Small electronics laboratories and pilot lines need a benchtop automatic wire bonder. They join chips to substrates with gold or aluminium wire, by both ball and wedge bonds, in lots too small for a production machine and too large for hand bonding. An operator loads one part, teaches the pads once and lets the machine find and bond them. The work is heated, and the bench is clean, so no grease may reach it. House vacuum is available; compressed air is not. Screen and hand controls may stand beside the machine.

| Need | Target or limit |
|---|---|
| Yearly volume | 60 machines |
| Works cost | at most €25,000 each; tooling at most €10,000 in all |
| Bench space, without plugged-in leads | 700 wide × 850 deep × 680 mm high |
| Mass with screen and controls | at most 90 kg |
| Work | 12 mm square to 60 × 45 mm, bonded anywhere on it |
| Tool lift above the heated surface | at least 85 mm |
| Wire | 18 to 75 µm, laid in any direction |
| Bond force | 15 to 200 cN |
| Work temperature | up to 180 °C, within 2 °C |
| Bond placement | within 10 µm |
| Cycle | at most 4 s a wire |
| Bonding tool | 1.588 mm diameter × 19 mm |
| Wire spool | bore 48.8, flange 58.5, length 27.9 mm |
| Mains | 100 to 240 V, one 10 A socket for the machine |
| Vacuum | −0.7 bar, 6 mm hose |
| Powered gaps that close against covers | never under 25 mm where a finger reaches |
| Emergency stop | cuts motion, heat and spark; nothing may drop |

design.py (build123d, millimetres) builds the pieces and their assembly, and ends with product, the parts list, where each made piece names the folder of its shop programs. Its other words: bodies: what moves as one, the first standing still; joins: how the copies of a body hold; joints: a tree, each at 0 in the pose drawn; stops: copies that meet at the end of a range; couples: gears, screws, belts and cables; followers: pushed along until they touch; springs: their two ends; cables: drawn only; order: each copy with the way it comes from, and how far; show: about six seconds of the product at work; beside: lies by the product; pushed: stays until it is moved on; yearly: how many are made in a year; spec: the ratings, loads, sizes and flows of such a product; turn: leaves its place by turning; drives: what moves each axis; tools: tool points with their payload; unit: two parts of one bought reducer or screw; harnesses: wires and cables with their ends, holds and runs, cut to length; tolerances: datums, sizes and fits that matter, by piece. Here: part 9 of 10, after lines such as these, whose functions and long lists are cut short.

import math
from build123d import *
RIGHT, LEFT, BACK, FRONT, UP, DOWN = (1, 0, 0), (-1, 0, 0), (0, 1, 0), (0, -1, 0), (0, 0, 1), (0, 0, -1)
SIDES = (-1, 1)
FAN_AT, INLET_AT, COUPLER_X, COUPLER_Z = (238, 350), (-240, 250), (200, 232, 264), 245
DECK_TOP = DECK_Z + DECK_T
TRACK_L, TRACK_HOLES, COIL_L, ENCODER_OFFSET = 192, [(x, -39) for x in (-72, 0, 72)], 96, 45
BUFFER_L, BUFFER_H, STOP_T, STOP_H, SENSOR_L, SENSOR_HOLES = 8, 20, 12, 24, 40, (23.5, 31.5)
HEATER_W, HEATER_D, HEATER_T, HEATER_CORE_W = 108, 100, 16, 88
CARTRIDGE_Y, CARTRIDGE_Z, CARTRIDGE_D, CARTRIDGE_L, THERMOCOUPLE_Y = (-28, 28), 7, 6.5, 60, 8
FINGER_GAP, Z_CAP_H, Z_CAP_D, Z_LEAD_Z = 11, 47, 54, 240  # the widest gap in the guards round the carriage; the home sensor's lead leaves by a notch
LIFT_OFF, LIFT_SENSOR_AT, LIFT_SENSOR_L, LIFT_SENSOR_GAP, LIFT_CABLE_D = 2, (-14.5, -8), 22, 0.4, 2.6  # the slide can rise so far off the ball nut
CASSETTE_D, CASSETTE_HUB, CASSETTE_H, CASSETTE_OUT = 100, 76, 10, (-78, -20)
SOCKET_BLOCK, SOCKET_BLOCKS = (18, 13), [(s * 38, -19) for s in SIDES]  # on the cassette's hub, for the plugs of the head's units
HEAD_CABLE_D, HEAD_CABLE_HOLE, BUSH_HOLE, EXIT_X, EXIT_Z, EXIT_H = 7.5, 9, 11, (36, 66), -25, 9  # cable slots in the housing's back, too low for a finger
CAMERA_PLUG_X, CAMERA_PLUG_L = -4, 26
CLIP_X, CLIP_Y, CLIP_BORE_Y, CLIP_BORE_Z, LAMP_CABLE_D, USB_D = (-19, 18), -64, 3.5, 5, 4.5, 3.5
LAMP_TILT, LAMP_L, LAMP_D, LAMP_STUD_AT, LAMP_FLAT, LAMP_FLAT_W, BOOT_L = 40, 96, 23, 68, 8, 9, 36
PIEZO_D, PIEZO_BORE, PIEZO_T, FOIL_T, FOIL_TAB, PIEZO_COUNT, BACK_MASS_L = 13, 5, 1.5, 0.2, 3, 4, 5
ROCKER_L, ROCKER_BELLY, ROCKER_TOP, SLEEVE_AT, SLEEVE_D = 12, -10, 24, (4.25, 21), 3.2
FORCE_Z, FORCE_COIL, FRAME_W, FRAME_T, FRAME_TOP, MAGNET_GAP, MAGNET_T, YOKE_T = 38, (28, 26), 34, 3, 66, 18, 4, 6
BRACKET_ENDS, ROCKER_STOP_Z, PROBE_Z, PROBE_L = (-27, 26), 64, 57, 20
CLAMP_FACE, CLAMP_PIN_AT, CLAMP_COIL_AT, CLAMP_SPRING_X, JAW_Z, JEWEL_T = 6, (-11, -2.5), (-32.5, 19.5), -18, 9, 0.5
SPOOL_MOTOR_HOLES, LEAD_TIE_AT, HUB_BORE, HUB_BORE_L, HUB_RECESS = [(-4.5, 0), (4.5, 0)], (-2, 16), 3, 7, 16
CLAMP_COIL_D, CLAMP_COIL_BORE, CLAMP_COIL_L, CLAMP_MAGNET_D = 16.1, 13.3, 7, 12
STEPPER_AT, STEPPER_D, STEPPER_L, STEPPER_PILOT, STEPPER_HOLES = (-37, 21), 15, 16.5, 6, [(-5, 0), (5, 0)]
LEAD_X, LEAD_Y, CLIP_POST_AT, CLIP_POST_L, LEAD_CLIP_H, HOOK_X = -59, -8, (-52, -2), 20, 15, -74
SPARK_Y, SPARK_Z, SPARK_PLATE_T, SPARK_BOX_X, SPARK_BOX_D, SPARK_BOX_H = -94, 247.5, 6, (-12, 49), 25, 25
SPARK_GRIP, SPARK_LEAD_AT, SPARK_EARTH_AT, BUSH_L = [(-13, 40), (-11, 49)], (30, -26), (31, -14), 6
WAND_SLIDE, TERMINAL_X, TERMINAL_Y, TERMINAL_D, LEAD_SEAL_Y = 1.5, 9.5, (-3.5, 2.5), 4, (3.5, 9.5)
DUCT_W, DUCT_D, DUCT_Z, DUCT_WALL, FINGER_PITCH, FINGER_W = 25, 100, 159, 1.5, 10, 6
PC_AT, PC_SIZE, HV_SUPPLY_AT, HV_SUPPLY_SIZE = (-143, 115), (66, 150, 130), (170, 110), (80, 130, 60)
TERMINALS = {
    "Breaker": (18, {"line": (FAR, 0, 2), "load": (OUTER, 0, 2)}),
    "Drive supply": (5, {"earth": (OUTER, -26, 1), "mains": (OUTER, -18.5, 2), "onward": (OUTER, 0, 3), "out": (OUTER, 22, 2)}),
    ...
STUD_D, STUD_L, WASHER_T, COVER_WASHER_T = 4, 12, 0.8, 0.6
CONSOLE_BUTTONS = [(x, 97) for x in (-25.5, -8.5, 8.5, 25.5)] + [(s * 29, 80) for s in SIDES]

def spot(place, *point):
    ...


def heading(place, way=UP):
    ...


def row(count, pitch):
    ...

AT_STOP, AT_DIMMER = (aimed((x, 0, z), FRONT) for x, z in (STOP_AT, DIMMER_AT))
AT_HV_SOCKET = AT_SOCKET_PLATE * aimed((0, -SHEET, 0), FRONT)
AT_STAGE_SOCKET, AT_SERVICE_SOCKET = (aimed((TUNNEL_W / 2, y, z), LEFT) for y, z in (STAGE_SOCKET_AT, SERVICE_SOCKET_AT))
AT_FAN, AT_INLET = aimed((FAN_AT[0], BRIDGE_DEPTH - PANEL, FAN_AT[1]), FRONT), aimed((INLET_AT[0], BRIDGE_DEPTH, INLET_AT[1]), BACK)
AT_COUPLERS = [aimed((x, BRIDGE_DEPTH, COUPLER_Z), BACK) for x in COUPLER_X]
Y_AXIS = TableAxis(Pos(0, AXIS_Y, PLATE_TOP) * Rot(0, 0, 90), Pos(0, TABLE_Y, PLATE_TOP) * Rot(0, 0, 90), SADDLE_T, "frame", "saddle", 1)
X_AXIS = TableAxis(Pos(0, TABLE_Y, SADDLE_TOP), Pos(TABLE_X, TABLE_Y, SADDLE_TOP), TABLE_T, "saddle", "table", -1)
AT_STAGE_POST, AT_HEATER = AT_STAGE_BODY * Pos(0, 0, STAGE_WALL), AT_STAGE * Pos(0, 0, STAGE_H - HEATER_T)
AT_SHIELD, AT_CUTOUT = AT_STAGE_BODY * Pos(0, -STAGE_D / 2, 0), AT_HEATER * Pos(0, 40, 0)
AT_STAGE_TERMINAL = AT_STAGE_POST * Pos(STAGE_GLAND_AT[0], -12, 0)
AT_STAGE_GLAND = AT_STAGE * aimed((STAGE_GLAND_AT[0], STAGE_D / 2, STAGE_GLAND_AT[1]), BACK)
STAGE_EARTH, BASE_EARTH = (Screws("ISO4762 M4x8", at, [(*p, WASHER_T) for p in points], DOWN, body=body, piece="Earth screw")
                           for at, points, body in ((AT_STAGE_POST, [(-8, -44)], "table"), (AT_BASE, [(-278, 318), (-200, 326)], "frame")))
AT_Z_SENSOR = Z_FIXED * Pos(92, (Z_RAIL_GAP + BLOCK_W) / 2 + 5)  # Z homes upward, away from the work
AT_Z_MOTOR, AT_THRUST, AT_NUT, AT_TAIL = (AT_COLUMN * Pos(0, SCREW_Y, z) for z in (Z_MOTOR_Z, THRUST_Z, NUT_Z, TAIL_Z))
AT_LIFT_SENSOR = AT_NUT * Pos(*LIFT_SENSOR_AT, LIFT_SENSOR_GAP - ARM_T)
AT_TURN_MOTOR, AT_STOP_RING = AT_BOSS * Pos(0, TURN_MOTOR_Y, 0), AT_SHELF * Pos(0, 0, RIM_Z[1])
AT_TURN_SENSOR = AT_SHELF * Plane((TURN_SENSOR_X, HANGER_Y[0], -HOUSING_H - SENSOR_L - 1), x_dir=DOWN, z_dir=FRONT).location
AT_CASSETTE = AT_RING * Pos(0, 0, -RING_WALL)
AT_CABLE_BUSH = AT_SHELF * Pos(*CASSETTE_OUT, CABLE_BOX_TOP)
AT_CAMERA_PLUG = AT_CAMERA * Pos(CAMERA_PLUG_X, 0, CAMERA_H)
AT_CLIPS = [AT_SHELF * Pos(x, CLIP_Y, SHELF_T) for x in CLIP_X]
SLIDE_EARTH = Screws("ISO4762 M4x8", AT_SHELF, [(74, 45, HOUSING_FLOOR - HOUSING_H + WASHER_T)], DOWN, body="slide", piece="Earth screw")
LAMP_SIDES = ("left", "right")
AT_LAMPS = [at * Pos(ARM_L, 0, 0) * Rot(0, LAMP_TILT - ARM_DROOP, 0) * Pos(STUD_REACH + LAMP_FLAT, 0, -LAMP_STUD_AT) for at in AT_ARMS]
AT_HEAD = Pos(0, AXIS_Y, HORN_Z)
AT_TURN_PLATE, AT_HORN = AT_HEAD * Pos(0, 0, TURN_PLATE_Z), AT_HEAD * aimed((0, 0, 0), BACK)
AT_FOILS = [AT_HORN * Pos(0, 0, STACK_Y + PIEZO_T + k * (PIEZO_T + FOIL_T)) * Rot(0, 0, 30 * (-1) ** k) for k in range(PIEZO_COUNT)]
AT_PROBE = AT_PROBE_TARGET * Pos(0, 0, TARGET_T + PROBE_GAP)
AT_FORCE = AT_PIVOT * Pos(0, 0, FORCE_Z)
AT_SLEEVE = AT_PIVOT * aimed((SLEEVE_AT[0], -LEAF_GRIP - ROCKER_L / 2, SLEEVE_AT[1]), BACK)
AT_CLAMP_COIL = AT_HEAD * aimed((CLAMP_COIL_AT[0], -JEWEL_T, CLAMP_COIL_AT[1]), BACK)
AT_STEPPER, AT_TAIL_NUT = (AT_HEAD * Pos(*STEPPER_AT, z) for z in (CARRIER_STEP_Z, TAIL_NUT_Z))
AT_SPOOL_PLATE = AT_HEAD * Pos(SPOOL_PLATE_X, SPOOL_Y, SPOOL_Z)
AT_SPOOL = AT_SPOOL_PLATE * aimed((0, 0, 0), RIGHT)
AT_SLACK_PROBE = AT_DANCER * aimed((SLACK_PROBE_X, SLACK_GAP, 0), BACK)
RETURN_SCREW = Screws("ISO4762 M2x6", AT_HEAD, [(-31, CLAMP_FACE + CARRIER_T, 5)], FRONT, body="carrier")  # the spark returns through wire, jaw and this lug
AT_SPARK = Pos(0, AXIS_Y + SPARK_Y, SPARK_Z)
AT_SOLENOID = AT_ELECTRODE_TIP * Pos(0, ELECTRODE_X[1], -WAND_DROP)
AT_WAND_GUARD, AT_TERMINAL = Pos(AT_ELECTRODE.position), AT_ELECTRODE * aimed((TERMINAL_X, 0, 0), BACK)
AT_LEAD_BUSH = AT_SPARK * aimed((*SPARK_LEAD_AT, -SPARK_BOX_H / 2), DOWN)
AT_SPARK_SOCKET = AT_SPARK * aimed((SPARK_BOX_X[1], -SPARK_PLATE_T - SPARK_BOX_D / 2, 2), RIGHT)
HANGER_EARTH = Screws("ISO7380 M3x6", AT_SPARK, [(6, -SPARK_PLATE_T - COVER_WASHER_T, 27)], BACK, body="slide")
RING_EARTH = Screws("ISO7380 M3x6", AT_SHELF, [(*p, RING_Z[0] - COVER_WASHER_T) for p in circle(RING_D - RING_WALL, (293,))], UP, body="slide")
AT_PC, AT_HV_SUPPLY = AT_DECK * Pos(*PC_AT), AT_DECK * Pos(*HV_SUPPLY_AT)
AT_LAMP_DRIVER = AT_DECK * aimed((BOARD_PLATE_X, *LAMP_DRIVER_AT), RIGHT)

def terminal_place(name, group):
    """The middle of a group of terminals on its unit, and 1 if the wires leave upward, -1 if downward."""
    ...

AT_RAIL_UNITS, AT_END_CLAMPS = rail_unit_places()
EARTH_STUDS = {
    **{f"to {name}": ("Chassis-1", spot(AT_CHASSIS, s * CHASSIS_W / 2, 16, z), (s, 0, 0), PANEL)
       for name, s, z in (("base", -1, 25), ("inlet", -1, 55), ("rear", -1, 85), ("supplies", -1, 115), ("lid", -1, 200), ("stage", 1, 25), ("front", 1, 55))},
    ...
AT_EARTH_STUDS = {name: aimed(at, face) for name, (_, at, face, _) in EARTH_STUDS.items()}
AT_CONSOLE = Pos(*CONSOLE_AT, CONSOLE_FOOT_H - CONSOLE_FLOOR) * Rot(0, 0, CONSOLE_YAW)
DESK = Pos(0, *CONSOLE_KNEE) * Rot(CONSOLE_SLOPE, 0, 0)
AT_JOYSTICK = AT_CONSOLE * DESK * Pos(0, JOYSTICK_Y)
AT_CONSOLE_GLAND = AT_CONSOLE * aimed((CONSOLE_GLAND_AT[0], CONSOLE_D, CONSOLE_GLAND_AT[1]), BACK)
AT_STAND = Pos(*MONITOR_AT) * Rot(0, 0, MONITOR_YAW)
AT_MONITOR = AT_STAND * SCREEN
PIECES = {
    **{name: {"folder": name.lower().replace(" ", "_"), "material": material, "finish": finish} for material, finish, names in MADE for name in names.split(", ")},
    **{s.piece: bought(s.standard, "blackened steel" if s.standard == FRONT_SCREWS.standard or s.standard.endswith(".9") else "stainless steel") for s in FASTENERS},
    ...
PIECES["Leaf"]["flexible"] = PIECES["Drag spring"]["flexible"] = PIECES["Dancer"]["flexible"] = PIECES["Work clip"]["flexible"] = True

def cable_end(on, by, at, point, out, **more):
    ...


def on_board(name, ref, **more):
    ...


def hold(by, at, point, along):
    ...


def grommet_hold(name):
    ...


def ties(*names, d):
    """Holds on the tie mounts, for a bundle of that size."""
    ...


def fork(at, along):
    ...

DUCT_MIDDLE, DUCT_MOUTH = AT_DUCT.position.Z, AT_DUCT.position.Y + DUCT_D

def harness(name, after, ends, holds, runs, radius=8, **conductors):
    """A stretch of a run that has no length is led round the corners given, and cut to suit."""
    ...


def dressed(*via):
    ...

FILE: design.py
def terminal(copy, group):
    name, _, n = copy.rpartition("-")
    point, side = terminal_place(name, group)
    return cable_end(copy, "ferrule", AT_RAIL_UNITS[name][int(n) - 1], point, (0, 0, side), row=RIGHT, pitch=TERMINALS[name][0], after="End clamp-4")


def into_duct(end, lane):
    """The corners from a terminal to a lane, so far above the duct's middle."""
    (x, y, z), out = end["at"], end["out"][2]
    way = []
    if out * (DUCT_MIDDLE - z) < 0:  # from the far ledge round the unit's front
        way, y = [(x, y, z + 16 * out), (x, y + 20, z + 16 * out)], y + 20
    if y > DUCT_MOUTH - 10:  # under the cover's lip
        lip = DUCT_MIDDLE + math.copysign(DUCT_W / 2 + 7, z - DUCT_MIDDLE)
        way, y = way + [(x, y, lip if y > DUCT_MOUTH else z + 9 * out), (x, DUCT_MOUTH - 13, lip)], DUCT_MOUTH - 13
    return [*way, (x, y, DUCT_MIDDLE + lane)]


def wires(first, second, size, amps, *nets, skip=0, pins=None):
    """Single wires from pin to pin, each given as "net colour"; skip passes over so many pins of the second end, and pins are those of the first."""
    return [[net, f"{first}.{pins[k - 1] if pins else k}", f"{second}.{k + skip}", f"{size} {colour}", 0 if net == "PE" else amps] for k, (net, colour) in enumerate(map(str.split, nets), 1)]


def cable(kind, d, first, second, amps, *nets, pins=None):
    return {"kind": kind, "d": d, "from": first, "to": second,
            "cores": [[net, str(pins[k - 1] if pins else k), str(k), colour, 0 if net == "PE" else amps] for k, (net, colour) in enumerate(map(str.split, nets), 1)]}


def link(name, first, second, lane, *conductors):
    """Wires between two rail units."""
    ends = {"from": terminal(*first), "to": terminal(*second)}
    return harness(name, "End clamp-4", ends, {}, [dressed("from", *into_duct(ends["from"], lane), *reversed(into_duct(ends["to"], lane)), "to")], wires=wires("from", "to", *conductors))


def earth_ring(name, out):
    at = AT_EARTH_STUDS[name]
    return {"on": f"Earth stud-{list(EARTH_STUDS).index(name) + 1}", "by": "ring M4", "at": spot(at, 0, 0, WASHER_T), "out": out, "row": heading(at)}


def screw_ring(screws, k, out):
    return {"on": screws.copies[k], "by": f"ring M{screws.d:g}", "at": spot(screws.places[k]), "out": out, "row": heading(screws.places[k])}


def earth_bond(name, after, first, second, *way):
    holds = ties(*[step for step in way if isinstance(step, str)], d=3.2)
    return harness(f"{name} earth", after, {"from": first, "to": second}, holds, [dressed("from", *way, "to")], wires=wires("from", "to", MAINS_WIRE, 0, EARTH))


def home_cable(axis):
    return cable("3x0.14 robot cable", 3, "input", "sensor", 0.02, "+24V brown", f"HOME_{axis.upper()} black", "0V blue")


def table_harness(axis, letter, n, lane, holds, exit_way, trunk):
    """Motor, read head and home sensor of one stage of the table."""
    s = axis.leads
    ends = {"drive": terminal(f"Axis drive-{n}", "motor"), "counter": terminal(f"Axis drive-{n}", "encoder"), "input": terminal("Motion controller-1", f"{letter} home"),
            "motor": cable_end(f"Motor coil-{n}", "lead", axis.fixed, (s * COIL_L / 2, 18, 6.3), (s, 0, 0)),
            "reader": cable_end(f"Read head-{n}", "lead", axis.reader, (s * 17.5, 0, 3.5), (s, 0, 0)),
            "sensor": cable_end(f"Home sensor-{n}", "lead", axis.sensor, (-SENSOR_L, 0, 4), LEFT)}
    runs = [*[dressed(end, *into_duct(ends[end], lane), *exit_way, "duct") for end in ("drive", "counter", "input")], *trunk]
    return harness(f"{letter.upper()} axis", f"Motor coil-{n}", ends, holds, runs, 27,
                   cables=[cable(MOTOR_CABLE, 4.4, "drive", "motor", 1.5, *PHASES, pins=MOTOR_PINS), cable(ENCODER_CABLE, 4.2, "counter", "reader", 0.1, *ENCODER), home_cable(letter)])


def z_harness():
    leads = {"motor": -50, "brake": -62, "encoder": -74}
    ends = {"drive": terminal("Axis drive-3", "motor"), "counter": terminal("Axis drive-3", "encoder"), "release": terminal("Axis drive-3", "brake"),
            **{name: cable_end("Z motor case-1", "lead", AT_Z_MOTOR, (0, 21, z), BACK) for name, z in leads.items()}}
    holds = {"duct": fork((-87, 226, DUCT_MIDDLE - 4), FRONT), **ties("z chassis", d=8.6)}
    runs = [*[dressed(end, *into_duct(ends[end], -4), "duct") for end in ("drive", "counter", "release")], ["duct", (-87, 174, 358), (-48, 176, 354), (-40, 192, 328), "z chassis"],
            *[["z chassis", (-40, 192, ends[end]["at"][2] + 12), (0, 176, ends[end]["at"][2]), end] for end in leads]]
    return harness("Z axis", "End clamp-4", ends, holds, runs, 27, wires=wires("release", "brake", "AWG24", 0.15, "BRAKE+ violet", "BRAKE- grey"),
                   cables=[cable(MOTOR_CABLE, 4.4, "drive", "motor", 2.5, *PHASES, pins=MOTOR_PINS), cable(ENCODER_CABLE, 4.2, "counter", "encoder", 0.1, *ENCODER)])


def z_home_harness():
    ends = {"input": terminal("Motion controller-1", "z home"), "sensor": cable_end("Home sensor-3", "lead", AT_Z_SENSOR, (-SENSOR_L, 0, 4), LEFT)}
    notch = DECK_TOP + Z_LEAD_Z
    way = [*into_duct(ends["input"], -7), (30, 214, 355), (-96, 214, 355), (-96, 172, 355), (-84, 152, 357)]
    runs = [dressed("input", *way, "z rib"), ["z rib", (-85, 103, 357), (-90.5, 103, notch + 3), "z column", 62, (-86, 52, notch - 1), (-70, 52, notch + 1), "sensor"]]
    return harness("Z home", "End clamp-4", ends, ties("z rib", "z column", d=3.2), runs, 14, cables=[home_cable("z")])


def lift_harness():
    ends = {"input": terminal("Motion controller-1", "lift"), "sensor": cable_end("Lift sensor-1", "lead", AT_LIFT_SENSOR, (0, 0, LIFT_SENSOR_L), UP)}
    way = [*into_duct(ends["input"], 6), (40, 220, 368), (-68, 220, 368), (-68, 160, 368), (-61, 145, 374)]
    runs = [dressed("input", *way, "lift rib"), ["lift rib", 60, (-62, 111, 386), "lift bend", 56, (-60, 100, 456), "lift column"],
            ["lift column", 155, (-58, 87, 392), (-42, 104, 366), (-26, 120, 392), "lift arm", 52, (-20, 113, 447), "sensor"]]
    return harness("Z lift", "End clamp-4", ends, ties("lift rib", "lift bend", "lift column", "lift arm", d=LIFT_CABLE_D), runs, 11,
                   cables=[cable("3x0.08 robot cable", LIFT_CABLE_D, "input", "sensor", 0.02, "+24V brown", "SEATED black", "0V blue")])


def turn_harness():
    ends = {"drive": terminal("Axis drive-4", "motor"), "input": terminal("Motion controller-1", "turn home"),
            "motor": cable_end("Turn motor case-1", "JST PH 4", AT_TURN_MOTOR, (21, -13, -12), RIGHT, row=UP, fitted_in_place=True, after="Turn motor case-1"),
            "sensor": cable_end("Turn sensor-1", "lead", AT_TURN_SENSOR, (-SENSOR_L, 0, 4), LEFT), "earth": earth_ring("to slide", RIGHT), "housing": screw_ring(SLIDE_EARTH, 0, BACK)}
    for end in ("drive", "input", "earth"):
        ends[end].update(after="@rotary unit", fitted_in_place=True)
    holds = {"duct": fork((-55, 230, DUCT_MIDDLE + 3), FRONT), **ties("turn window", "turn chassis", "turn slide", d=6.6), **ties("turn housing", d=3)}
    runs = [dressed("drive", *into_duct(ends["drive"], 3), "duct"), dressed("input", *into_duct(ends["input"], 3), (-55, 250, 365), "duct"),
            ["duct", (-55, 164, 366), (2, 193, 383), "turn window", "turn chassis"], ["turn chassis", 280, (150, 175, 382), (165, 100, 376), (125, 25, 370), "turn slide"],
            ["turn slide", 100, (48, -16, 360), (52, -40, 356), "motor"], ["turn slide", 90, (52, -16, 359), "turn housing", 80, (65, -95, 358), "sensor"],
            dressed("earth", (74, 196, 399), (92, 193, 383), "turn chassis"), ["turn slide", 88, (54, -16, 360), (66, -36, 352), "housing"]]
    return harness("Turn axis", "Turn sensor-1", ends, holds, runs, 22, wires=wires("earth", "housing", f"{POWER_WIRE} flex", 0, EARTH),
                   cables=[cable("4x0.14 robot cable", 3.6, "drive", "motor", 1.2, "A+ brown", "A- white", "B+ green", "B- yellow"), home_cable("turn")])


def computer_harness():
    ends = {"computer feed": terminal("Terminal block-1", "computer"), "lamp feed": terminal("Terminal block-1", "lamps"),
            "link": terminal("Motion controller-1", "link"), "level": terminal("Motion controller-1", "lamps"),
            "computer": cable_end("Computer-1", "ferrule", AT_PC, (-24, 20, PC_SIZE[2]), UP, row=BACK, pitch=5), "port": cable_end("Computer-1", "RJ45", AT_PC, (-8, 38, PC_SIZE[2]), UP, row=RIGHT),
            "driver": cable_end("Lamp driver-1", "ferrule", AT_LAMP_DRIVER, (25, 0, 11), RIGHT, row=UP, pitch=5)}
    holds = {"feeds": fork((75, 240, 368), LEFT), "duct": fork((20, 240, 368), LEFT), "front": fork((-102, 168, 380), (0, -0.6, 0.8))}
    runs = [*[dressed(end, *into_duct(ends[end], 6), (95, 240, 368), "feeds") for end in ("computer feed", "lamp feed")], dressed("feeds", "duct"),
            *[dressed(end, *into_duct(ends[end], 2), (45, 242, 368), "duct") for end in ("link", "level")], dressed("duct", (-102, 240, 367), (-102, 178, 366), "front"),
            ["front", (-102, 153, 400), (-151, 153, 400), "port"], dressed("front", (-102, 156, 396), (-167, 135, 385), "computer"),
            dressed("front", (-102, 156, 396), (-150, 165, 408), (-172, 168, 408), (-178, 182, 408), (-191, 182, 408), "driver")]
    return harness("Computer and lamps", "@boards", ends, holds, runs, 20,
                   cables=[cable("2x2x0.14 screened twisted-pair Cat5e cable", 3.8, "port", "link", 0.02, "TX+ white-orange", "TX- orange", "RX+ white-green", "RX- green", pins=ETHERNET_PINS)],
                   wires=[*wires("computer feed", "computer", CONTROL_WIRE, 3, *CONTROL_PAIR), *wires("lamp feed", "driver", CONTROL_WIRE, 0.3, *CONTROL_PAIR),
                          *wires("level", "driver", "AWG24", 0.01, "DIM+ violet", "DIM- grey", skip=2)])


def panel_harness():
    ends = {"relay": terminal("Safety relay-1", "stop"), "input": terminal("Motion controller-1", "dimmer"), "feed": terminal("Switched block-1", "spark"),
            "stop": cable_end("Stop switch-1", "ferrule", AT_STOP, (0, 0, -42), DOWN, row=RIGHT, pitch=4), "dimmer": cable_end("Dimmer-1", "solder", AT_DIMMER, (0, 0, -14), DOWN, row=RIGHT, pitch=2.5),
            "spark": cable_end("Spark supply-1", "ferrule", AT_HV_SUPPLY, (29, 45, HV_SUPPLY_SIZE[2]), UP, row=RIGHT, pitch=5)}
    holds = {"duct": fork((180, 232, 358), RIGHT), **ties("panel chassis", "panel deck", d=6)}
    runs = [*[dressed(end, *into_duct(ends[end], -4), (max(100, ends[end]["at"][0]), 232, 358), "duct") for end in ("relay", "input", "feed")],
            dressed("duct", (198, 232, 358), (197, 215, 335), "panel chassis"),
            dressed("panel chassis", (198, 215, 290), (199, 155, 290), "spark"), dressed("panel chassis", (197, 215, 295), (212, 205, 275), (214, 198, 210), (234, 160, 210), "panel deck"),
            dressed("panel deck", (234, 85, 210), (240, 110, 290), (231, 100, 336), "stop"), dressed("panel deck", (234, 60, 210), (240, 85, 245), (231, 70, 260), "dimmer")]
    return harness("Panel", "Spark supply-1", ends, holds, runs, 5,
                   wires=[*wires("relay", "stop", CONTROL_WIRE, 0.05, "S11 red", "S12 orange", "S21 yellow", "S22 violet"),
                          *wires("input", "dimmer", "AWG24", 0.001, "REF red", "LEVEL white", "AGND black"), *wires("feed", "spark", CONTROL_WIRE, 0.5, *CONTROL_PAIR)])


def socket_harness():
    ends = {"relay": terminal("Heater relay-1", "out"), "probe": terminal("Heater controller-1", "probe"), "port": terminal("Motion controller-1", "service"), "earth": earth_ring("to stage", BACK),
            "stage": cable_end("Stage socket-1", "solder", AT_STAGE_SOCKET, (0, 0, -16), DOWN, row=UP, pitch=3.2),
            "service": cable_end("Service socket-1", "solder", AT_SERVICE_SOCKET, (2, 0, -9), DOWN, row=UP, pitch=2.8)}
    holds = {"duct": fork((175, 265, 356), RIGHT), **ties("stage pillar", d=6.5)}
    runs = [*[dressed(end, *into_duct(ends[end], -6), (155, 265, 356), "duct") for end in ("relay", "probe", "port")], dressed("duct", (268, 258, 356), (268, 242, 232), "stage pillar"),
            dressed("earth", (192, 240, 228), (267, 236, 224), "stage pillar"),
            dressed("stage pillar", (268, 170, 136), (274, 102, 135), "stage"), dressed("stage pillar", (268, 165, 129), (280, 61, 134), "service")]
    return harness("Tunnel sockets", "End clamp-4", ends, holds, runs, 6,
                   wires=[*wires("relay", "stage", POWER_WIRE, HEATER_AMPS, *STAGE_CORES[:2]), *wires("earth", "stage", POWER_WIRE, 0, EARTH, skip=2),
                          *wires("probe", "stage", "AWG24 PTFE type K extension", 0, *STAGE_CORES[3:], skip=3),
                          *wires("service", "port", "AWG24", 0.01, "TXD yellow", "RXD orange", "GND black", pins=SERIAL_PINS)])


def cabinet_harnesses():
    inlet, line = (cable_end("Mains inlet-1", "spade 6.3", AT_INLET, (0, y, -45), DOWN, row=RIGHT, pitch=14) for y in (-8, 8))
    supply, fan = terminal("Drive supply-1", "earth"), terminal("Terminal block-1", "fan")
    return [
        harness("Mains", "End clamp-4", {"inlet": line, "breaker": terminal("Breaker-1", "line")}, {}, [dressed("inlet", (-240, 245, 242), (-205, 250, 218), (-152, 273.5, 216), "breaker")], 12,
                wires=wires("inlet", "breaker", MAINS_WIRE, 8, *MAINS_PAIR)),
        harness("Fan", "End clamp-4", {"feed": fan, "fan": cable_end("Fan-1", "lead", AT_FAN, (-40, 15, 22), LEFT)}, {},
                [dressed("feed", *into_duct(fan, 7), (225, 257, 369), (225, 290, 372), (184, 295, 368), (184, 315, 365), "fan")], wires=wires("feed", "fan", "AWG24", 0.1, "+24V red", "0V black")),
        earth_bond("Inlet", "@chassis", inlet, earth_ring("to inlet", BACK), (-240, 225, 258), (-215, 225, 262), (-212, 262, 260), (-191, 262, 258)),
        earth_bond("Supply", "End clamp-4", supply, earth_ring("to supplies", BACK), *into_duct(supply, 8), (-192, 258, 370), (-192, 258, 318)),
        earth_bond("Base", "Earth screw-2", screw_ring(BASE_EARTH, 0, FRONT), earth_ring("to base", BACK) | {"after": "@chassis"}, (-276, 270, 35), (-266, 270, 150), "earth pillar", (-266, 270, 228), (-192, 262, 228)),
        earth_bond("Base back", "@base back", screw_ring(BASE_EARTH, 1, FRONT), earth_ring("base back", LEFT), (-200, 260, 36), (-160, 260, 50), (-160, 335, 58)),
        earth_bond("Rear panel", "@chassis", earth_ring("to rear", BACK), earth_ring("rear", RIGHT), (-192, 275, 288), (-215, 275, 300), (-215, 240, 315), (-232, 250, 325), (-225, 334, 310)),
        earth_bond("Lid", "@chassis", earth_ring("to lid", BACK), earth_ring("lid", DOWN), (-192, 255, 403), (-262, 262, 395), (-232, 300, 400), (-260, 334, 410)),
        earth_bond("Front panel", "@chassis", earth_ring("to front", FRONT), earth_ring("front", RIGHT), (192, 188, 258), (90, 188, 268), (84, 140, 270), "earth rib", (84, 85, 270), (150, 60, 280),
                   (140, 6, 276)),
    ]


def stage_harnesses():
    inside = lambda *point: spot(AT_STAGE_POST, *point)
    ends = {"terminal": cable_end("Stage terminal-1", "ferrule", AT_STAGE_TERMINAL, (0, -9, 9), FRONT, row=RIGHT, pitch=6), "earth": screw_ring(STAGE_EARTH, 0, RIGHT),
            "cutout": cable_end("Cutout-1", "weld", AT_CUTOUT, (8, 0, -8), RIGHT, row=BACK, pitch=3),
            "probe": cable_end("Thermocouple-1", "lead", AT_HEATER, (HEATER_CORE_W / 2 + 2, THERMOCOUPLE_Y, CARTRIDGE_Z), RIGHT, pitch=1),
            **{f"heater {k}": cable_end(f"Cartridge-{k}", "lead", AT_HEATER, (CARTRIDGE_L / 2, y, CARTRIDGE_Z), RIGHT, pitch=1.5) for k, y in enumerate(CARTRIDGE_Y, 1)}}
    holds = {"front": fork(inside(51, -37, 25), BACK), "back": fork(inside(51, 0, 25), BACK)}
    runs = [dressed("terminal", inside(37, -44, 9), inside(20, -44, 3), "earth"), dressed("terminal", inside(37, -46, 9), inside(51, -46, 25), "front", "back"),
            dressed("front", inside(51, -28, 25), inside(51, -28, 42), "heater 1"), dressed("back", inside(51, 8, 25), inside(51, 8, 42), "probe"),
            dressed("back", inside(51, 28, 25), inside(51, 28, 42), "heater 2"), dressed("back", inside(48, 40, 26), "cutout")]
    leads = [["HEAT", "terminal.1", "cutout.1", "AWG22 PTFE brown", HEATER_AMPS], ["PE", "terminal.3", "earth.1", "AWG22 PTFE green-yellow", 0],
             *[lead for k in (1, 2) for lead in (["HOT", "cutout.2", f"heater {k}.1", "AWG22 PTFE red", HEATER_AMPS / 2], ["RETURN", "terminal.2", f"heater {k}.2", "AWG22 PTFE grey", HEATER_AMPS / 2])],
             ["TC+", "terminal.4", "probe.1", "AWG28 PTFE green", 0], ["TC-", "terminal.5", "probe.2", "AWG28 PTFE white", 0]]
    cores = [[net, str(k), str(k), colour, HEATER_AMPS if k < 3 else 0] for k, (net, colour) in enumerate(map(str.split, STAGE_CORES), 1)]
    return [
        harness("Stage leads", "Earth screw-1", ends, holds, runs, 6, wires=leads),
        {"name": "Stage cable", "after": "Gland-1",
         "ends": {"stage": cable_end("Stage terminal-1", "ferrule", AT_STAGE_TERMINAL, (0, 9, 9), BACK, row=RIGHT, pitch=6),
                  "plug": cable_end("Stage socket-1", "M23 6", AT_STAGE_SOCKET, (0, 0, 62), UP, drawn="Stage plug-1", fitted_in_place=True)},
         "holds": {"gland": hold("Gland-1", AT_STAGE_GLAND, (0, 0, 10), UP)},
         "runs": [["stage", 74, "gland", 280, (30, 70, 133), (40, 130, 133), (95, 125, 135), "plug"]],
         "cables": [{"kind": "5x0.5 black PTFE flexible cable, one pair type K extension", "d": 5, "from": "plug", "to": "stage", "cores": cores}]},
    ]


def console_harnesses():
    found = [harness("Joystick", "Console board-1", {"board": on_board("Console", "J2"), "joystick": cable_end("Joystick base-1", "lead", AT_JOYSTICK, (0, 14, -17), BACK, pitch=1.1)}, {},
                     [["board", 30, "joystick"]], wires=wires("board", "joystick", "AWG28", 0.02, "+5V red", "JOY_X blue", "JOY_Y yellow", "GND black"))]
    for s, side, ref in zip(SIDES, LAMP_SIDES, ("J3", "J4")):
        keys = [k for k, p in enumerate(CONSOLE_BUTTONS, 1) if p[0] * s > 0]
        ends = {f"key {k}": cable_end(f"Console button-{k}", "lead", AT_CONSOLE * DESK, (*CONSOLE_BUTTONS[k - 1], -14), DOWN, pitch=2.5) for k in keys}
        found.append(harness(f"{side.title()} buttons", "Console board-1", ends | {"board": on_board("Console", ref)}, {}, [["board", 44 if end == f"key {keys[-1]}" else 28, end] for end in ends],
                             wires=[wire for n, k in enumerate(keys) for wire in wires(f"key {k}", "board", "AWG28", 0.001, f"KEY{k} white", "GND black", skip=2 * n)]))
    return found


def usb_harnesses():
    """Console and monitor reach the rear panel along the bench, beside the base, and the monitor's own mains cord goes on from there."""
    ports = [("Video coupler-1", "HDMI", "HDMI"), ("Coupler-1", "USB-A", "USB-B"), ("Coupler-2", "USB-A", "USB-B")]  # touch, console
    outside = lambda k: cable_end(*ports[k][:2], AT_COUPLERS[k], (0, 0, 2), UP, row=RIGHT)
    usb = lambda first, second: {"kind": "black USB cable", "d": USB_D, "from": first, "to": second, "amps": 0.1}
    video = lambda first, second: {"kind": "black slim HDMI cable", "d": 3.8, "from": first, "to": second, "amps": 0.05}
    ends = {}
    for k, ((copy, host, device), x) in enumerate(zip(ports, row(3, 20))):
        ends[f"panel {k}"] = cable_end(copy, device, AT_COUPLERS[k], (0, 0, -28), DOWN, row=RIGHT)
        ends[f"port {k}"] = cable_end("Computer-1", host, AT_PC, (x, 64, PC_SIZE[2]), UP, row=RIGHT)
    runs = [*[[f"panel {k}", 130, (x, 258, 232), (234, 230, 232), "usb low"] for k, x in enumerate(COUPLER_X)],
            ["usb low", "usb high", (234, 225, 360), (220, 192, 415), "usb 1", "usb 2", "usb 3"],
            *[["usb 3", (*ends[f"port {k}"]["at"][:2], 415), f"port {k}"] for k in range(3)]]
    screen = {name: cable_end("Monitor-1", by, AT_MONITOR, (x, 34, 120), BACK, row=heading(AT_STAND, RIGHT)) for name, by, x in (("video", "HDMI", -95), ("touch", "USB-B", -70), ("power", "C13", 85))}
    screen |= {"video plug": outside(0), "touch plug": outside(1), "wall": {"by": "open", "at": (360, 420, 3), "out": FRONT}}
    behind = [spot(AT_STAND, *p) for p in ((0, 116, 50), (0, 180, 5), (-150, 180, 5), (-150, 85, 5))]
    return [
        harness("Rear ports", "@boards", ends, ties("usb low", "usb high", "usb 1", "usb 2", "usb 3", d=7.5), runs, 20,
                cables=[video("port 0", "panel 0"), *[usb(f"port {k}", f"panel {k}") for k in (1, 2)]]),
        harness("Console cable", "Console board-1", {"board": on_board("Console", "J1", fitted_in_place=True), "plug": outside(2)},
                {"gland": hold("Gland-2", AT_CONSOLE_GLAND, (0, 0, 10), UP)}, [["board", 66, "gland", (364, -145, 20), (365, -100, 2.6), (335, -30, 2.6), (335, 404, 2.6), (264, 404, 245), "plug"]],
                32, cables=[cable("2x2x0.14 black screened twisted-pair cable", 5, "board", "plug", 0.05, "VBUS red", "USB_DM white", "USB_DP green", "GND black")]),
        harness("Monitor cables", "Monitor-1", screen, {**ties("stand", d=9.5), "bench": fork((350, 330, 5), BACK)},
                [*[[end, length, spot(AT_STAND, x, 130, 192), "stand"] for end, length, x in (("video", 195, -85), ("touch", 175, -65), ("power", 190, 75))],
                 {"via": ["stand", *behind, (350, -20, 5), "bench"], "cover": "ties"}, ["bench", (350, 385, 5), (285, 410, 120), (232, 410, 245), "touch plug"],
                 ["bench", (350, 395, 5), (270, 422, 120), (200, 422, 245), "video plug"], ["bench", 95, "wall"]],
                36, cables=[video("video plug", "video"), usb("touch plug", "touch"), {"kind": "3x0.75 black mains cable", "d": 5.7, "from": "wall", "to": "power", "amps": 0.3}]),
    ]

def board_harnesses():
    ends = {"head feed": terminal("Switched block-1", "head"), "sonic feed": terminal("Switched block-1", "ultrasonic"), "controller": terminal("Motion controller-1", "bus"),
            "head": on_board("Head", "J1"), "sonic": on_board("Ultrasonic", "J1"), "bus": on_board("Head", "J3")}
    holds = {"duct": fork((20, 282, 354), LEFT), **ties("boards", d=5), "corner": fork((-228, 197, 340), LEFT)}
    runs = [*[dressed(end, *into_duct(ends[end], -8), (ends[end]["at"][0] - 12, 282, 354), "duct") for end in ("head feed", "sonic feed", "controller")],
            dressed("duct", (-198, 282, 354), (-198, 262, 340), "boards"), dressed("boards", (-196.5, 197, 340), "corner"),
            *[["corner", length, (-250, 186, z), end] for end, length, z in (("head", 65, 352), ("bus", 78, 362), ("sonic", 72, 318))]]
    feed, bus = ("+24V red", "0V>GND black"), ("GND black", "CANH yellow", "CANL green")
    return [
        harness("Board feeds", "@boards", ends, holds, runs, 5,
                wires=[*wires("head feed", "head", "AWG22", 1, *feed), *wires("sonic feed", "sonic", "AWG22", 0.7, *feed), *wires("controller", "bus", "AWG26", 0.02, *bus)]),
        harness("Board link", "@boards", {"sonic": on_board("Ultrasonic", "J2", keyed="label"), "head": on_board("Head", "J2", keyed="label")}, {},
                [{"via": ["sonic", 70, "head"], "cover": "twisted"}],
                wires=wires("sonic", "head", "AWG26", 0.5, *bus, "GND>SONIC- blue", "SONIC+ red")),
    ]


def spark_harnesses():
    top = HV_SUPPLY_SIZE[2]
    ends = {"board": on_board("Head", "J5"), "control": cable_end("Spark supply-1", "ferrule", AT_HV_SUPPLY, (-20, 45, top), UP, row=RIGHT, pitch=3.5),
            "output": cable_end("Spark supply-1", "lead", AT_HV_SUPPLY, (20, 5, top), UP), "socket": cable_end("HV socket-1", "solder", AT_HV_SOCKET, (0, 0, -20), DOWN, row=RIGHT, pitch=2.8),
            "earth": earth_ring("to spark", UP)}
    along = [f"spark {k}" for k in range(1, 5)]
    runs = [["board", 135, (-245, 186, 388), (-222, 198, 368), (-192, 195, 346), along[0]], dressed(*along), dressed(along[-1], (150, 194, 340), (150, 155, 300), "control"),
            dressed(along[-1], (160, 194, 340), (170, 125, 269), "spark supply", (170, 60, 269), (174, 60, 338), "socket"), dressed("output", (190, 115, 285), (170, 115, 285), (170, 105, 269), "spark supply"),
            dressed("earth", (100, 194, 340), along[-1])]
    unit = {"coil": cable_end("Solenoid-1", "lead", AT_SOLENOID, (9.5, 0, -8), RIGHT), "socket": cable_end("Spark socket-1", "solder", AT_SPARK_SOCKET, (0, 0, -8), DOWN, pitch=2.8, row=UP),
            "electrode": cable_end("Electrode terminal-1", "solder", AT_TERMINAL, (0, 0, TERMINAL_Y[1]), UP, after="Electrode terminal-1"),
            "hanger": screw_ring(HANGER_EARTH, 0, (0.8, 0, -0.6)) | {"after": HANGER_EARTH.copies[0]}, "ring": screw_ring(RING_EARTH, 0, FRONT) | {"after": RING_EARTH.copies[0]}}
    holds = {"bush": hold("Lead bush-1", AT_LEAD_BUSH, (0, 0, -BUSH_L / 2), UP), "seal": hold("Lead seal-1", AT_TERMINAL, (0, 0, LEAD_SEAL_Y[1] - 1), UP),
             "top": fork(spot(AT_SPARK, *SPARK_EARTH_AT, SPARK_BOX_H / 2), UP)}
    return [
        harness("Spark supply", "@boards", ends, ties(*along, "spark supply", d=5), runs, 4,
                wires=[["SPARK", "output.1", "socket.1", SPARK_WIRE, 0.03], ["VIN>SWING+", "board.1", "socket.3", "AWG26 red", 0.2], ["SWING-", "board.2", "socket.4", "AWG26 black", 0.2],
                       *wires("earth", "socket", POWER_WIRE, 0, EARTH, skip=1), *wires("earth", "control", POWER_WIRE, 0, "PE>RETURN green-yellow", skip=3),
                       ["FIRE+", "board.3", "control.1", "AWG26 violet", 0.01], ["FIRE-", "board.4", "control.2", "AWG26 white", 0.01], ["RETURN", "board.6", "control.3", "AWG26 orange", 0.03]]),
        harness("Spark unit leads", "@solenoid", unit, holds,
                [["coil", 36, "socket"], ["socket", 22, "bush", 46, spot(AT_SPARK, 26, -35, -23), spot(AT_SPARK, 15, -41, -17), "seal", 5, "electrode"],
                 ["socket", 18, "top", 22, spot(AT_SPARK, 24, -11, 18), "hanger"], ["top", 30, "ring"]],
                wires=[["SPARK", "socket.1", "electrode.1", SPARK_WIRE, 0.03], *wires("socket", "coil", "AWG28 PTFE", 0.2, "SWING+ red", "SWING- black", pins=(3, 4)),
                       *[wire for end in ("hanger", "ring") for wire in wires("socket", end, "AWG22 PTFE", 0, EARTH, pins=(2,))]]),
    ]


def hub_socket(side, x, y, pins):
    """A socket in one of the blocks of the cassette's hub; no two have the same number of pins."""
    return cable_end("Cassette hub-1", f"PicoBlade {pins}", AT_TURN_PLATE * Pos(*SOCKET_BLOCKS[side]), (x, y, 0), DOWN, row=RIGHT)


def hub_wires(end, first, amps, *nets):
    return wires("hub", end, FINE_WIRE, amps, *nets, pins=range(first, first + len(nets)))


def head_harnesses():
    at = lambda *point: spot(AT_HEAD, *point)
    foils = {f"foil {k}": cable_end(f"Electrode foil-{k}", "solder", place, (0, -PIEZO_D / 2 - FOIL_TAB, FOIL_T / 2), FRONT, after="Back mass-1") for k, place in enumerate(AT_FOILS, 1)}
    rocker = {"hub": hub_socket(1, -2, -3, 6), "force": cable_end("Force coil-1", "lead", AT_FORCE, (FRAME_T / 2, -4, 11.3), (0.5, -0.866, 0), pitch=0.8, row=UP), **foils}
    spool = {"hub": hub_socket(1, -4, 3, 2), "spool": cable_end("Spool motor-1", "solder", AT_SPOOL, (0, 5, -20), BACK, pitch=0.8, after="Spool hub-1")}
    clamp = {"hub": hub_socket(0, 0, 3, 7), "coil": cable_end("Clamp coil-1", "lead", AT_CLAMP_COIL, (-CLAMP_COIL_D / 2, 0, 0.7), LEFT, pitch=0.8, row=UP),
             "lug": screw_ring(RETURN_SCREW, 0, (0.8, 0, 0.6)) | {"after": RETURN_SCREW.copies[0]},
             "stepper": cable_end("Tail motor-1", "lead", AT_STEPPER, (STEPPER_D / 2, 0, 2.5 - STEPPER_L), RIGHT, pitch=0.8, row=BACK)}
    touchdown = {"hub": hub_socket(0, 4.5, -2.5, 3), "probe": cable_end("Touchdown probe-1", "lead", AT_PROBE, (0, 0, PROBE_L), UP, pitch=0.8)}
    dancer = {"hub": hub_socket(0, -4, -2.5, 4), "slack": cable_end("Slack probe-1", "lead", AT_SLACK_PROBE, (0, 0, PROBE_L), UP, pitch=0.8)}
    holds = {"tie": {"tie": "Spool plate-1", "at": spot(AT_SPOOL_PLATE, -1.2, *LEAD_TIE_AT), "along": BACK, "after": "@spool drive"},
             "rocker": hold("Lead sleeve-1", AT_SLEEVE, (0, 0, ROCKER_L / 2), UP)}
    clamp_holds = {"clip": hold("Lead clip-1", AT_TURN_PLATE, (LEAD_X, LEAD_Y, -CLIP_POST_L - LEAD_CLIP_H / 2), DOWN), "sleeve": fork(at(-55, -1, CLAMP_COIL_AT[1]), RIGHT),
                   **ties("clamp foot", "carrier", d=1.8)}
    return [
        harness("Head cables", "@ring", {"cassette": cable_end("Cassette-1", "lead", AT_CASSETTE, (*CASSETTE_OUT, 0), UP), "board": on_board("Head", "J4", fitted_in_place=True)},
                {"bush": hold("Cable bush-1", AT_CABLE_BUSH, (0, 0, 1), UP), **ties("head housing", "head slide", "head chassis", d=HEAD_CABLE_D)},
                [["cassette", 28.6, "bush", 103, (-76, -112, 362), "head housing", 76, (-50, -16, 359), "head slide", 275, (-110, 25, 370), (-112, 100, 400), (-120, 175, 445), "head chassis",
                  148, (-235, 192, 452), (-256, 170, 436), "board"]],
                cables=[{"kind": kind, "d": d, "from": "board", "to": "cassette", "cores": [[net, str(WAYS[net]), str(WAYS[net]), colour, amps] for net, colour, amps in cores]}
                        for kind, d, cores in HEAD_CABLES]),
        harness("Head leads", "@head", rocker, holds,
                [["hub", 57, at(31, -17, 52), at(22, 2, 49), "tie"], ["tie", 48, at(7, 33, 49), "force"], ["tie", 56, at(16, 34, 41), at(5, 35, 23), "rocker"],
                 *[["rocker", length, end] for end, length in zip(foils, (25, 32, 28, 35))]],
                wires=[*hub_wires("force", 1, 0.5, "FORCE+ white", "FORCE- yellow"),
                       *[wire for pin, end, net in zip((3, 5, 4, 6), foils, 2 * ("SONIC+ red", "SONIC- black")) for wire in hub_wires(end, pin, 0.25, net)]]),
        harness("Spool leads", "@head", spool, {}, [["hub", 62, at(29, -10, 57), at(15, 8, 55), at(5, 20, 50), "spool"]], wires=hub_wires("spool", 1, 0.1, "SPOOL+ white", "SPOOL- green")),
        harness("Clamp leads", "@head", clamp, clamp_holds,
                [{"via": ["hub", 44, at(-45, -15, 59), at(-55, -10, 59), "clip", 32, at(-62, -6, 25), "sleeve"], "cover": "white sleeve"}, ["sleeve", 15, "coil"],
                 ["hub", 35, at(-37, -6, 59), "clamp foot", 46, at(-33, 28, 56), "carrier"], ["carrier", 30, at(-20, 26, 19), "stepper"], ["carrier", 40, at(-15, 24, 21), at(-16, 15, 17), "lug"]],
                wires=[*hub_wires("coil", 1, 0.25, "CLAMP+ white", "CLAMP- grey"), *hub_wires("stepper", 3, 0.25, "TAIL_A+ brown", "TAIL_A- orange", "TAIL_B+ green", "TAIL_B- yellow"),
                       *hub_wires("lug", 7, 0.03, "RETURN white")]),
        harness("Touchdown leads", "@head", touchdown, {}, [["hub", 66, at(-26, -13, 56), at(-6, 3, 60), "probe"]], wires=hub_wires("probe", 1, 0.02, "SENSE brown", "PROBE black", "GND blue")),
        harness("Dancer leads", "@head", dancer, {}, [["hub", 70, at(-36, -27, 55), at(-14, -32, 59), at(-1, -39, 64), "slack"]],
                wires=hub_wires("slack", 1, 0.02, "SENSE brown", "SLACK black", "GND blue")),
    ]


def lamp_harness(n, clips, way):
    side, lamp = LAMP_SIDES[n], AT_LAMPS[n]
    return {
        "name": f"{side.title()} lamp", "after": "Wing nut-2",
        "ends": {"led": cable_end(f"Lamp LED-{n + 1}", "lead", lamp, (0, 0, 14), UP), "driver": cable_end("Lamp driver-1", "ferrule", AT_LAMP_DRIVER, (-25, 8 - 16 * n, 11), LEFT)},
        "holds": {"boot": hold(f"Lamp boot-{n + 1}", lamp, (0, 0, LAMP_L + BOOT_L - 4), UP), "grommet": grommet_hold(f"{side} lamp"),
                  **{f"clip {k}": hold(f"Cable clip-{k}", AT_CLIPS[k - 1], (0, SIDES[n] * CLIP_BORE_Y, CLIP_BORE_Z), LEFT) for k in clips}},
        "runs": [["led", LAMP_L + BOOT_L - 18, "boot", *way, "grommet", 115, "driver"]],
        "cables": [{"kind": "2x0.25 black flexible cable", "d": LAMP_CABLE_D, "from": "driver", "to": "led", "cores": [["LED+", "1", "1", "brown", 1], ["LED-", "2", "2", "white", 1]]}],
    }


# kind, diameter, cores; in the order of the cassette's ways, with the probes and the ultrasound at opposite edges of its flat cable
HEAD_CABLES = [
    ("4x0.08 screened robot cable", 3.2, [("GND", "blue", 0.04), ("PROBE", "black", 0.001), ("SLACK", "white", 0.001), ("SENSE", "brown", 0.04)]),
    ("12x0.08 robot cable", 4.6, [("TAIL_A+", "white-green", 0.25), ("TAIL_A-", "brown-green", 0.25), ("TAIL_B+", "white-grey", 0.25), ("TAIL_B-", "grey-brown", 0.25),
                                  ("CLAMP+", "grey", 0.25), ("CLAMP-", "pink", 0.25), ("RETURN", "orange", 0.03),
                                  ("SPOOL+", "green", 0.1), ("SPOOL-", "yellow", 0.1), ("FORCE+", "white", 0.5), ("FORCE-", "brown", 0.5)]),
    ("2x0.08 screened robot cable", 2.8, [("SONIC-", "blue", 0.5), ("SONIC+", "red", 0.5)]),
]
WAYS = {net: k for k, (net, _, _) in enumerate((core for *_, cores in HEAD_CABLES for core in cores), 1)}

MAINS_WIRE, POWER_WIRE, CONTROL_WIRE, MOTOR_CABLE, HEATER_AMPS = "1.5 mm2", "0.75 mm2", "0.5 mm2", "4x0.25 screened robot cable", 4.2
FINE_WIRE, SPARK_WIRE, ENCODER_CABLE = "AWG32 PTFE", "AWG28 silicone 10000 V red", "8x0.08 screened robot cable"  # the spark wire has FEP under its silicone
EARTH, MAINS_PAIR, POWER_PAIR, CONTROL_PAIR = "PE green-yellow", ("L brown", "N blue"), ("+48V orange", "GND grey"), ("+24V red", "0V black")
PHASES, ENCODER = ("U brown", "V black", "W grey", EARTH), ("+5V brown", "GND white", "A+ red", "A- blue", "B+ yellow", "B- green", "I+ violet", "I- grey")
MOTOR_PINS, ETHERNET_PINS, SERIAL_PINS = (1, 2, 3, 5), (1, 2, 3, 6), (2, 3, 5)  # axis drive; RJ45, 100BASE-TX; D-sub 9, RS-232
STAGE_CORES = ("HEAT orange", "RETURN grey", EARTH, "TC+ green", "TC- white")  # green and white are type K alloys all the way to the controller
# name, from, to, lane, size, amps, wires
LINKS = [
    ("Supply mains", ("Breaker-1", "load"), ("Drive supply-1", "mains"), 2, MAINS_WIRE, 8, *MAINS_PAIR),
    ("Control mains", ("Drive supply-1", "onward"), ("Control supply-1", "mains"), 0, MAINS_WIRE, 2.6, *MAINS_PAIR, EARTH),
    ("Power", ("Drive supply-1", "out"), ("Contactor-1", "power"), 7, MAINS_WIRE, 10, *POWER_PAIR),
    ("Switched power", ("Contactor-1", "power out"), ("Fuse block-1", "in"), -7, MAINS_WIRE, 10, *POWER_PAIR),
    *[(f"{axis.title()} drive power", ("Fuse block-1", axis), (f"Axis drive-{n}", "power"), lane, POWER_WIRE, 2.5, *POWER_PAIR)
      for n, (axis, lane) in enumerate((("y", 8), ("x", 4), ("z", 0), ("turn", -8)), 1)],
    ("Heater power", ("Fuse block-1", "heater"), ("Heater relay-1", "power"), 8, POWER_WIRE, HEATER_AMPS, *POWER_PAIR),
    ("Control power", ("Control supply-1", "out"), ("Terminal block-1", "in"), 4, MAINS_WIRE, 6, *CONTROL_PAIR),
    ("Safety feed", ("Terminal block-1", "safety"), ("Safety relay-1", "supply"), -8, CONTROL_WIRE, 0.3, *CONTROL_PAIR),
    ("Contactor feed", ("Terminal block-1", "contactor"), ("Contactor-1", "control"), -5, POWER_WIRE, 2.2, *CONTROL_PAIR),
    ("Switched control", ("Contactor-1", "control out"), ("Switched block-1", "in"), -3, POWER_WIRE, 2.2, *CONTROL_PAIR),
    ("Heater feed", ("Terminal block-1", "heater"), ("Heater controller-1", "supply"), 2, CONTROL_WIRE, 0.1, *CONTROL_PAIR),
    ("Motion feed", ("Terminal block-1", "motion"), ("Motion controller-1", "supply"), -1, CONTROL_WIRE, 1.2, *CONTROL_PAIR),
    ("Contactor coil", ("Safety relay-1", "coil"), ("Contactor-1", "coil"), -7, CONTROL_WIRE, 0.15, "A1 red", "A2 black", "Y1 orange", "Y2 yellow"),
    ("Ready", ("Safety relay-1", "ready"), ("Motion controller-1", "ready"), 8, CONTROL_WIRE, 0.01, "READY+ violet", "READY- white", "S33 orange", "S34 yellow"),
    ("Heater control", ("Heater controller-1", "control"), ("Heater relay-1", "control"), 4, CONTROL_WIRE, 0.02, "SSR+ violet", "SSR- white"),
]

# Supplies
#   100-240 V, 8 A: mains inlet (Mains), breaker (Supply mains), drive supply (Control mains), control supply.
#   Earth: inlet to its own stud on the chassis; from there to both supplies, base plate and base back, front and rear panel, lid, stage, rotary housing (Turn axis),
#     the spark's return (Spark supply), and spark hanger and guard ring (Spark lead, Spark unit leads).
#     Base cover, side panels, tunnel liner, tunnel plate, fascia and hood are earthed through their screws, whose toothed washers cut the paint.
#   48 V, 10 A: drive supply (Power), contactor (Switched power), fuse block, then four axis drives at 3.15 A and the heater relay at 5 A.
#   24 V, 10 A: control supply (Control power), terminal block, then the computer at 4 A, and at 2 A each motion controller with the rail bus,
#     safety relay, heater controller, lamp driver and fan.
#   Switched 24 V, 4 A: terminal block (Contactor feed), contactor (Switched control), switched block, then at 2 A each both boards and the spark supply.
#   2.5 kV, 30 mA pulsed: spark supply. 5 V by USB: computer to camera and console. The monitor has its own mains cord.
# Loads and inputs
#   Y and X motor coils and read heads (Y axis, X axis), Z motor with encoder and brake (Z axis), turn motor (Turn axis): axis drives 1 to 4, on the rail bus.
#   Four home sensors (Y axis, X axis, Z home, Turn axis), dimmer (Panel), service socket (Tunnel sockets): motion controller, on Ethernet to the computer.
#   Lift sensor (Z lift): motion controller, which stops Z and closes its brake when the signal drops or the lead breaks.
#   Stop switch (Panel): both channels of the safety relay, which drops the contactor and watches its mirror contact (Contactor coil). That cuts all nine drives,
#     heater, ultrasound and spark, and closes the Z brake. Power returns only when the operator confirms on the screen, which pulses S33 to S34 (Ready).
#   Cartridges: heater relay (Tunnel sockets), stage socket (Stage cable), terminal and cut-out (Stage leads). Thermocouple: the same way to the heater controller,
#     which is set and read from the screen over the rail bus.
#   Piezo rings: ultrasonic board (Board link). Force coil, clamp coil, tail motor, spool motor, touchdown and slack probes: head board. All by Head cables and the cassette,
#     into whose hub Head, Spool, Clamp, Touchdown and Dancer leads are plugged.
#   Both boards: switched block and the motion controller's bus (Board feeds).
#   Electrode: spark supply; solenoid and trigger: head board (Spark supply, Spark lead, Spark unit leads). The spark returns through the shut wire clamp and the Head cables.
#   LEDs: lamp driver (Computer and lamps), Left and Right lamp. Camera: computer, Camera lead.
#   Joystick and buttons: console board (Console cable). Monitor (Monitor cables). Both: couplers (Rear ports), computer.
HARNESSES = [
    {"name": "Camera lead", "after": "Camera plug-1",
     "ends": {"camera": cable_end("Camera-1", "micro USB", AT_CAMERA_PLUG, (0, 0, CAMERA_PLUG_L), UP, drawn="Camera plug-1"),
              "computer": cable_end("Computer-1", "USB-A", AT_PC, (0, 0, PC_SIZE[2]), UP, row=RIGHT)},
     "holds": {"grommet": grommet_hold("camera")},
     "runs": [["camera", 326, (-20, -120, 514), (-48, -116, 520), (-84, -108, 510), (-118, -96, 484), (-142, -76, 440), (-152, -38, 400), "grommet", 135, "computer"]],
     "cables": [{"kind": "blue flex USB cable", "d": USB_D, "from": "computer", "to": "camera", "amps": 0.6}]},
    lamp_harness(0, [1], [272, (-168, -238, 430), (-150, -230, 446), (-113, -205, 455), (-68, -175, 450), (-19, -150, 435), (10, -148, 417), (17, -165, 405), "clip 1",
                          280, (-50, -178, 400), (-90, -155, 402), (-122, -105, 394), (-150, -50, 386)]),
    lamp_harness(1, [1, 2], [214, (168, -238, 434), (147, -232, 449), (118, -215, 443), (97, -198, 424), (82, -182, 404), (55, -173, 400), "clip 2", 37, "clip 1",
                             280, (-50, -171, 402), (-85, -147, 411), (-116, -100, 394), (-146, -50, 378)]),
    {"name": "Spark lead", "after": "HV plug-1",
     "ends": {"head": cable_end("Spark socket-1", "mould", AT_SPARK_SOCKET, (0, 0, 29), UP, drawn="Spark plug-1"),
              "panel": cable_end("HV socket-1", "mould", AT_HV_SOCKET, (0, -25, 22), FRONT, drawn="HV plug-1")},
     "runs": [["head", 278, (104, -215, 250), (136, -174, 252), (162, -105, 256), (178, -45, 273), "panel"]],
     "cables": [{"kind": "red silicone high-voltage cable 5 kV with earth and two signal cores, flexible", "d": 7, "from": "panel", "to": "head", "amps": 0.2}]},
    *[link(*entry) for entry in LINKS], *cabinet_harnesses(), computer_harness(), panel_harness(), socket_harness(), *stage_harnesses(), *console_harnesses(), *usb_harnesses(),
    table_harness(Y_AXIS, "y", 1, 2, {"duct": fork((-193, 232, 364), LEFT), **ties("y bar", "y pillar", "y sill", "y side", "y corner", "y base", d=8.6)}, [(-160, 232, 364)],
                  [["duct", (-252, 232, 364), (-268, 212, 320), "y bar", (-268, 212, 228), "y pillar", (-284, 104, 72), "y sill", (-226, 104, 71), (-198, 104, 39), "y side", "y corner", (-24, 104, 39), "y base"],
                   ["y base", 95, "motor"], ["y base", 125, "reader"], ["y corner", (-64, 104, 36), "sensor"]]),
    table_harness(X_AXIS, "x", 2, -6, {"duct": fork((-193, 242, 356), LEFT), **ties("x bar", "x pillar", "x foot", "x corner", "x side", "x base", "x saddle", "x plate", d=8.6)}, [(-172, 242, 356)],
                  [["duct", (-268, 244, 356), "x bar", "x pillar", (-268, 242, 71), "x foot", (-272, 218, 39), "x corner", "x side", "x base"],
                   {"via": ["x base", 340, (-280, -200, 42), (-228, -245, 48), (-175, -190, 60), "x saddle"], "cover": "braid"}, ["x saddle", (-173, -38, 65), "x plate"],
                   ["x plate", 68, "motor"], ["x plate", 100, "reader"], ["x saddle", (-173, -6, 62), "sensor"]]),
    z_harness(), z_home_harness(), lift_harness(), turn_harness(), *board_harnesses(), *spark_harnesses(), *head_harnesses(),
]

product = {
    "name": "Automatic wire bonder",
    "yearly": 60,
    "pieces": PIECES,
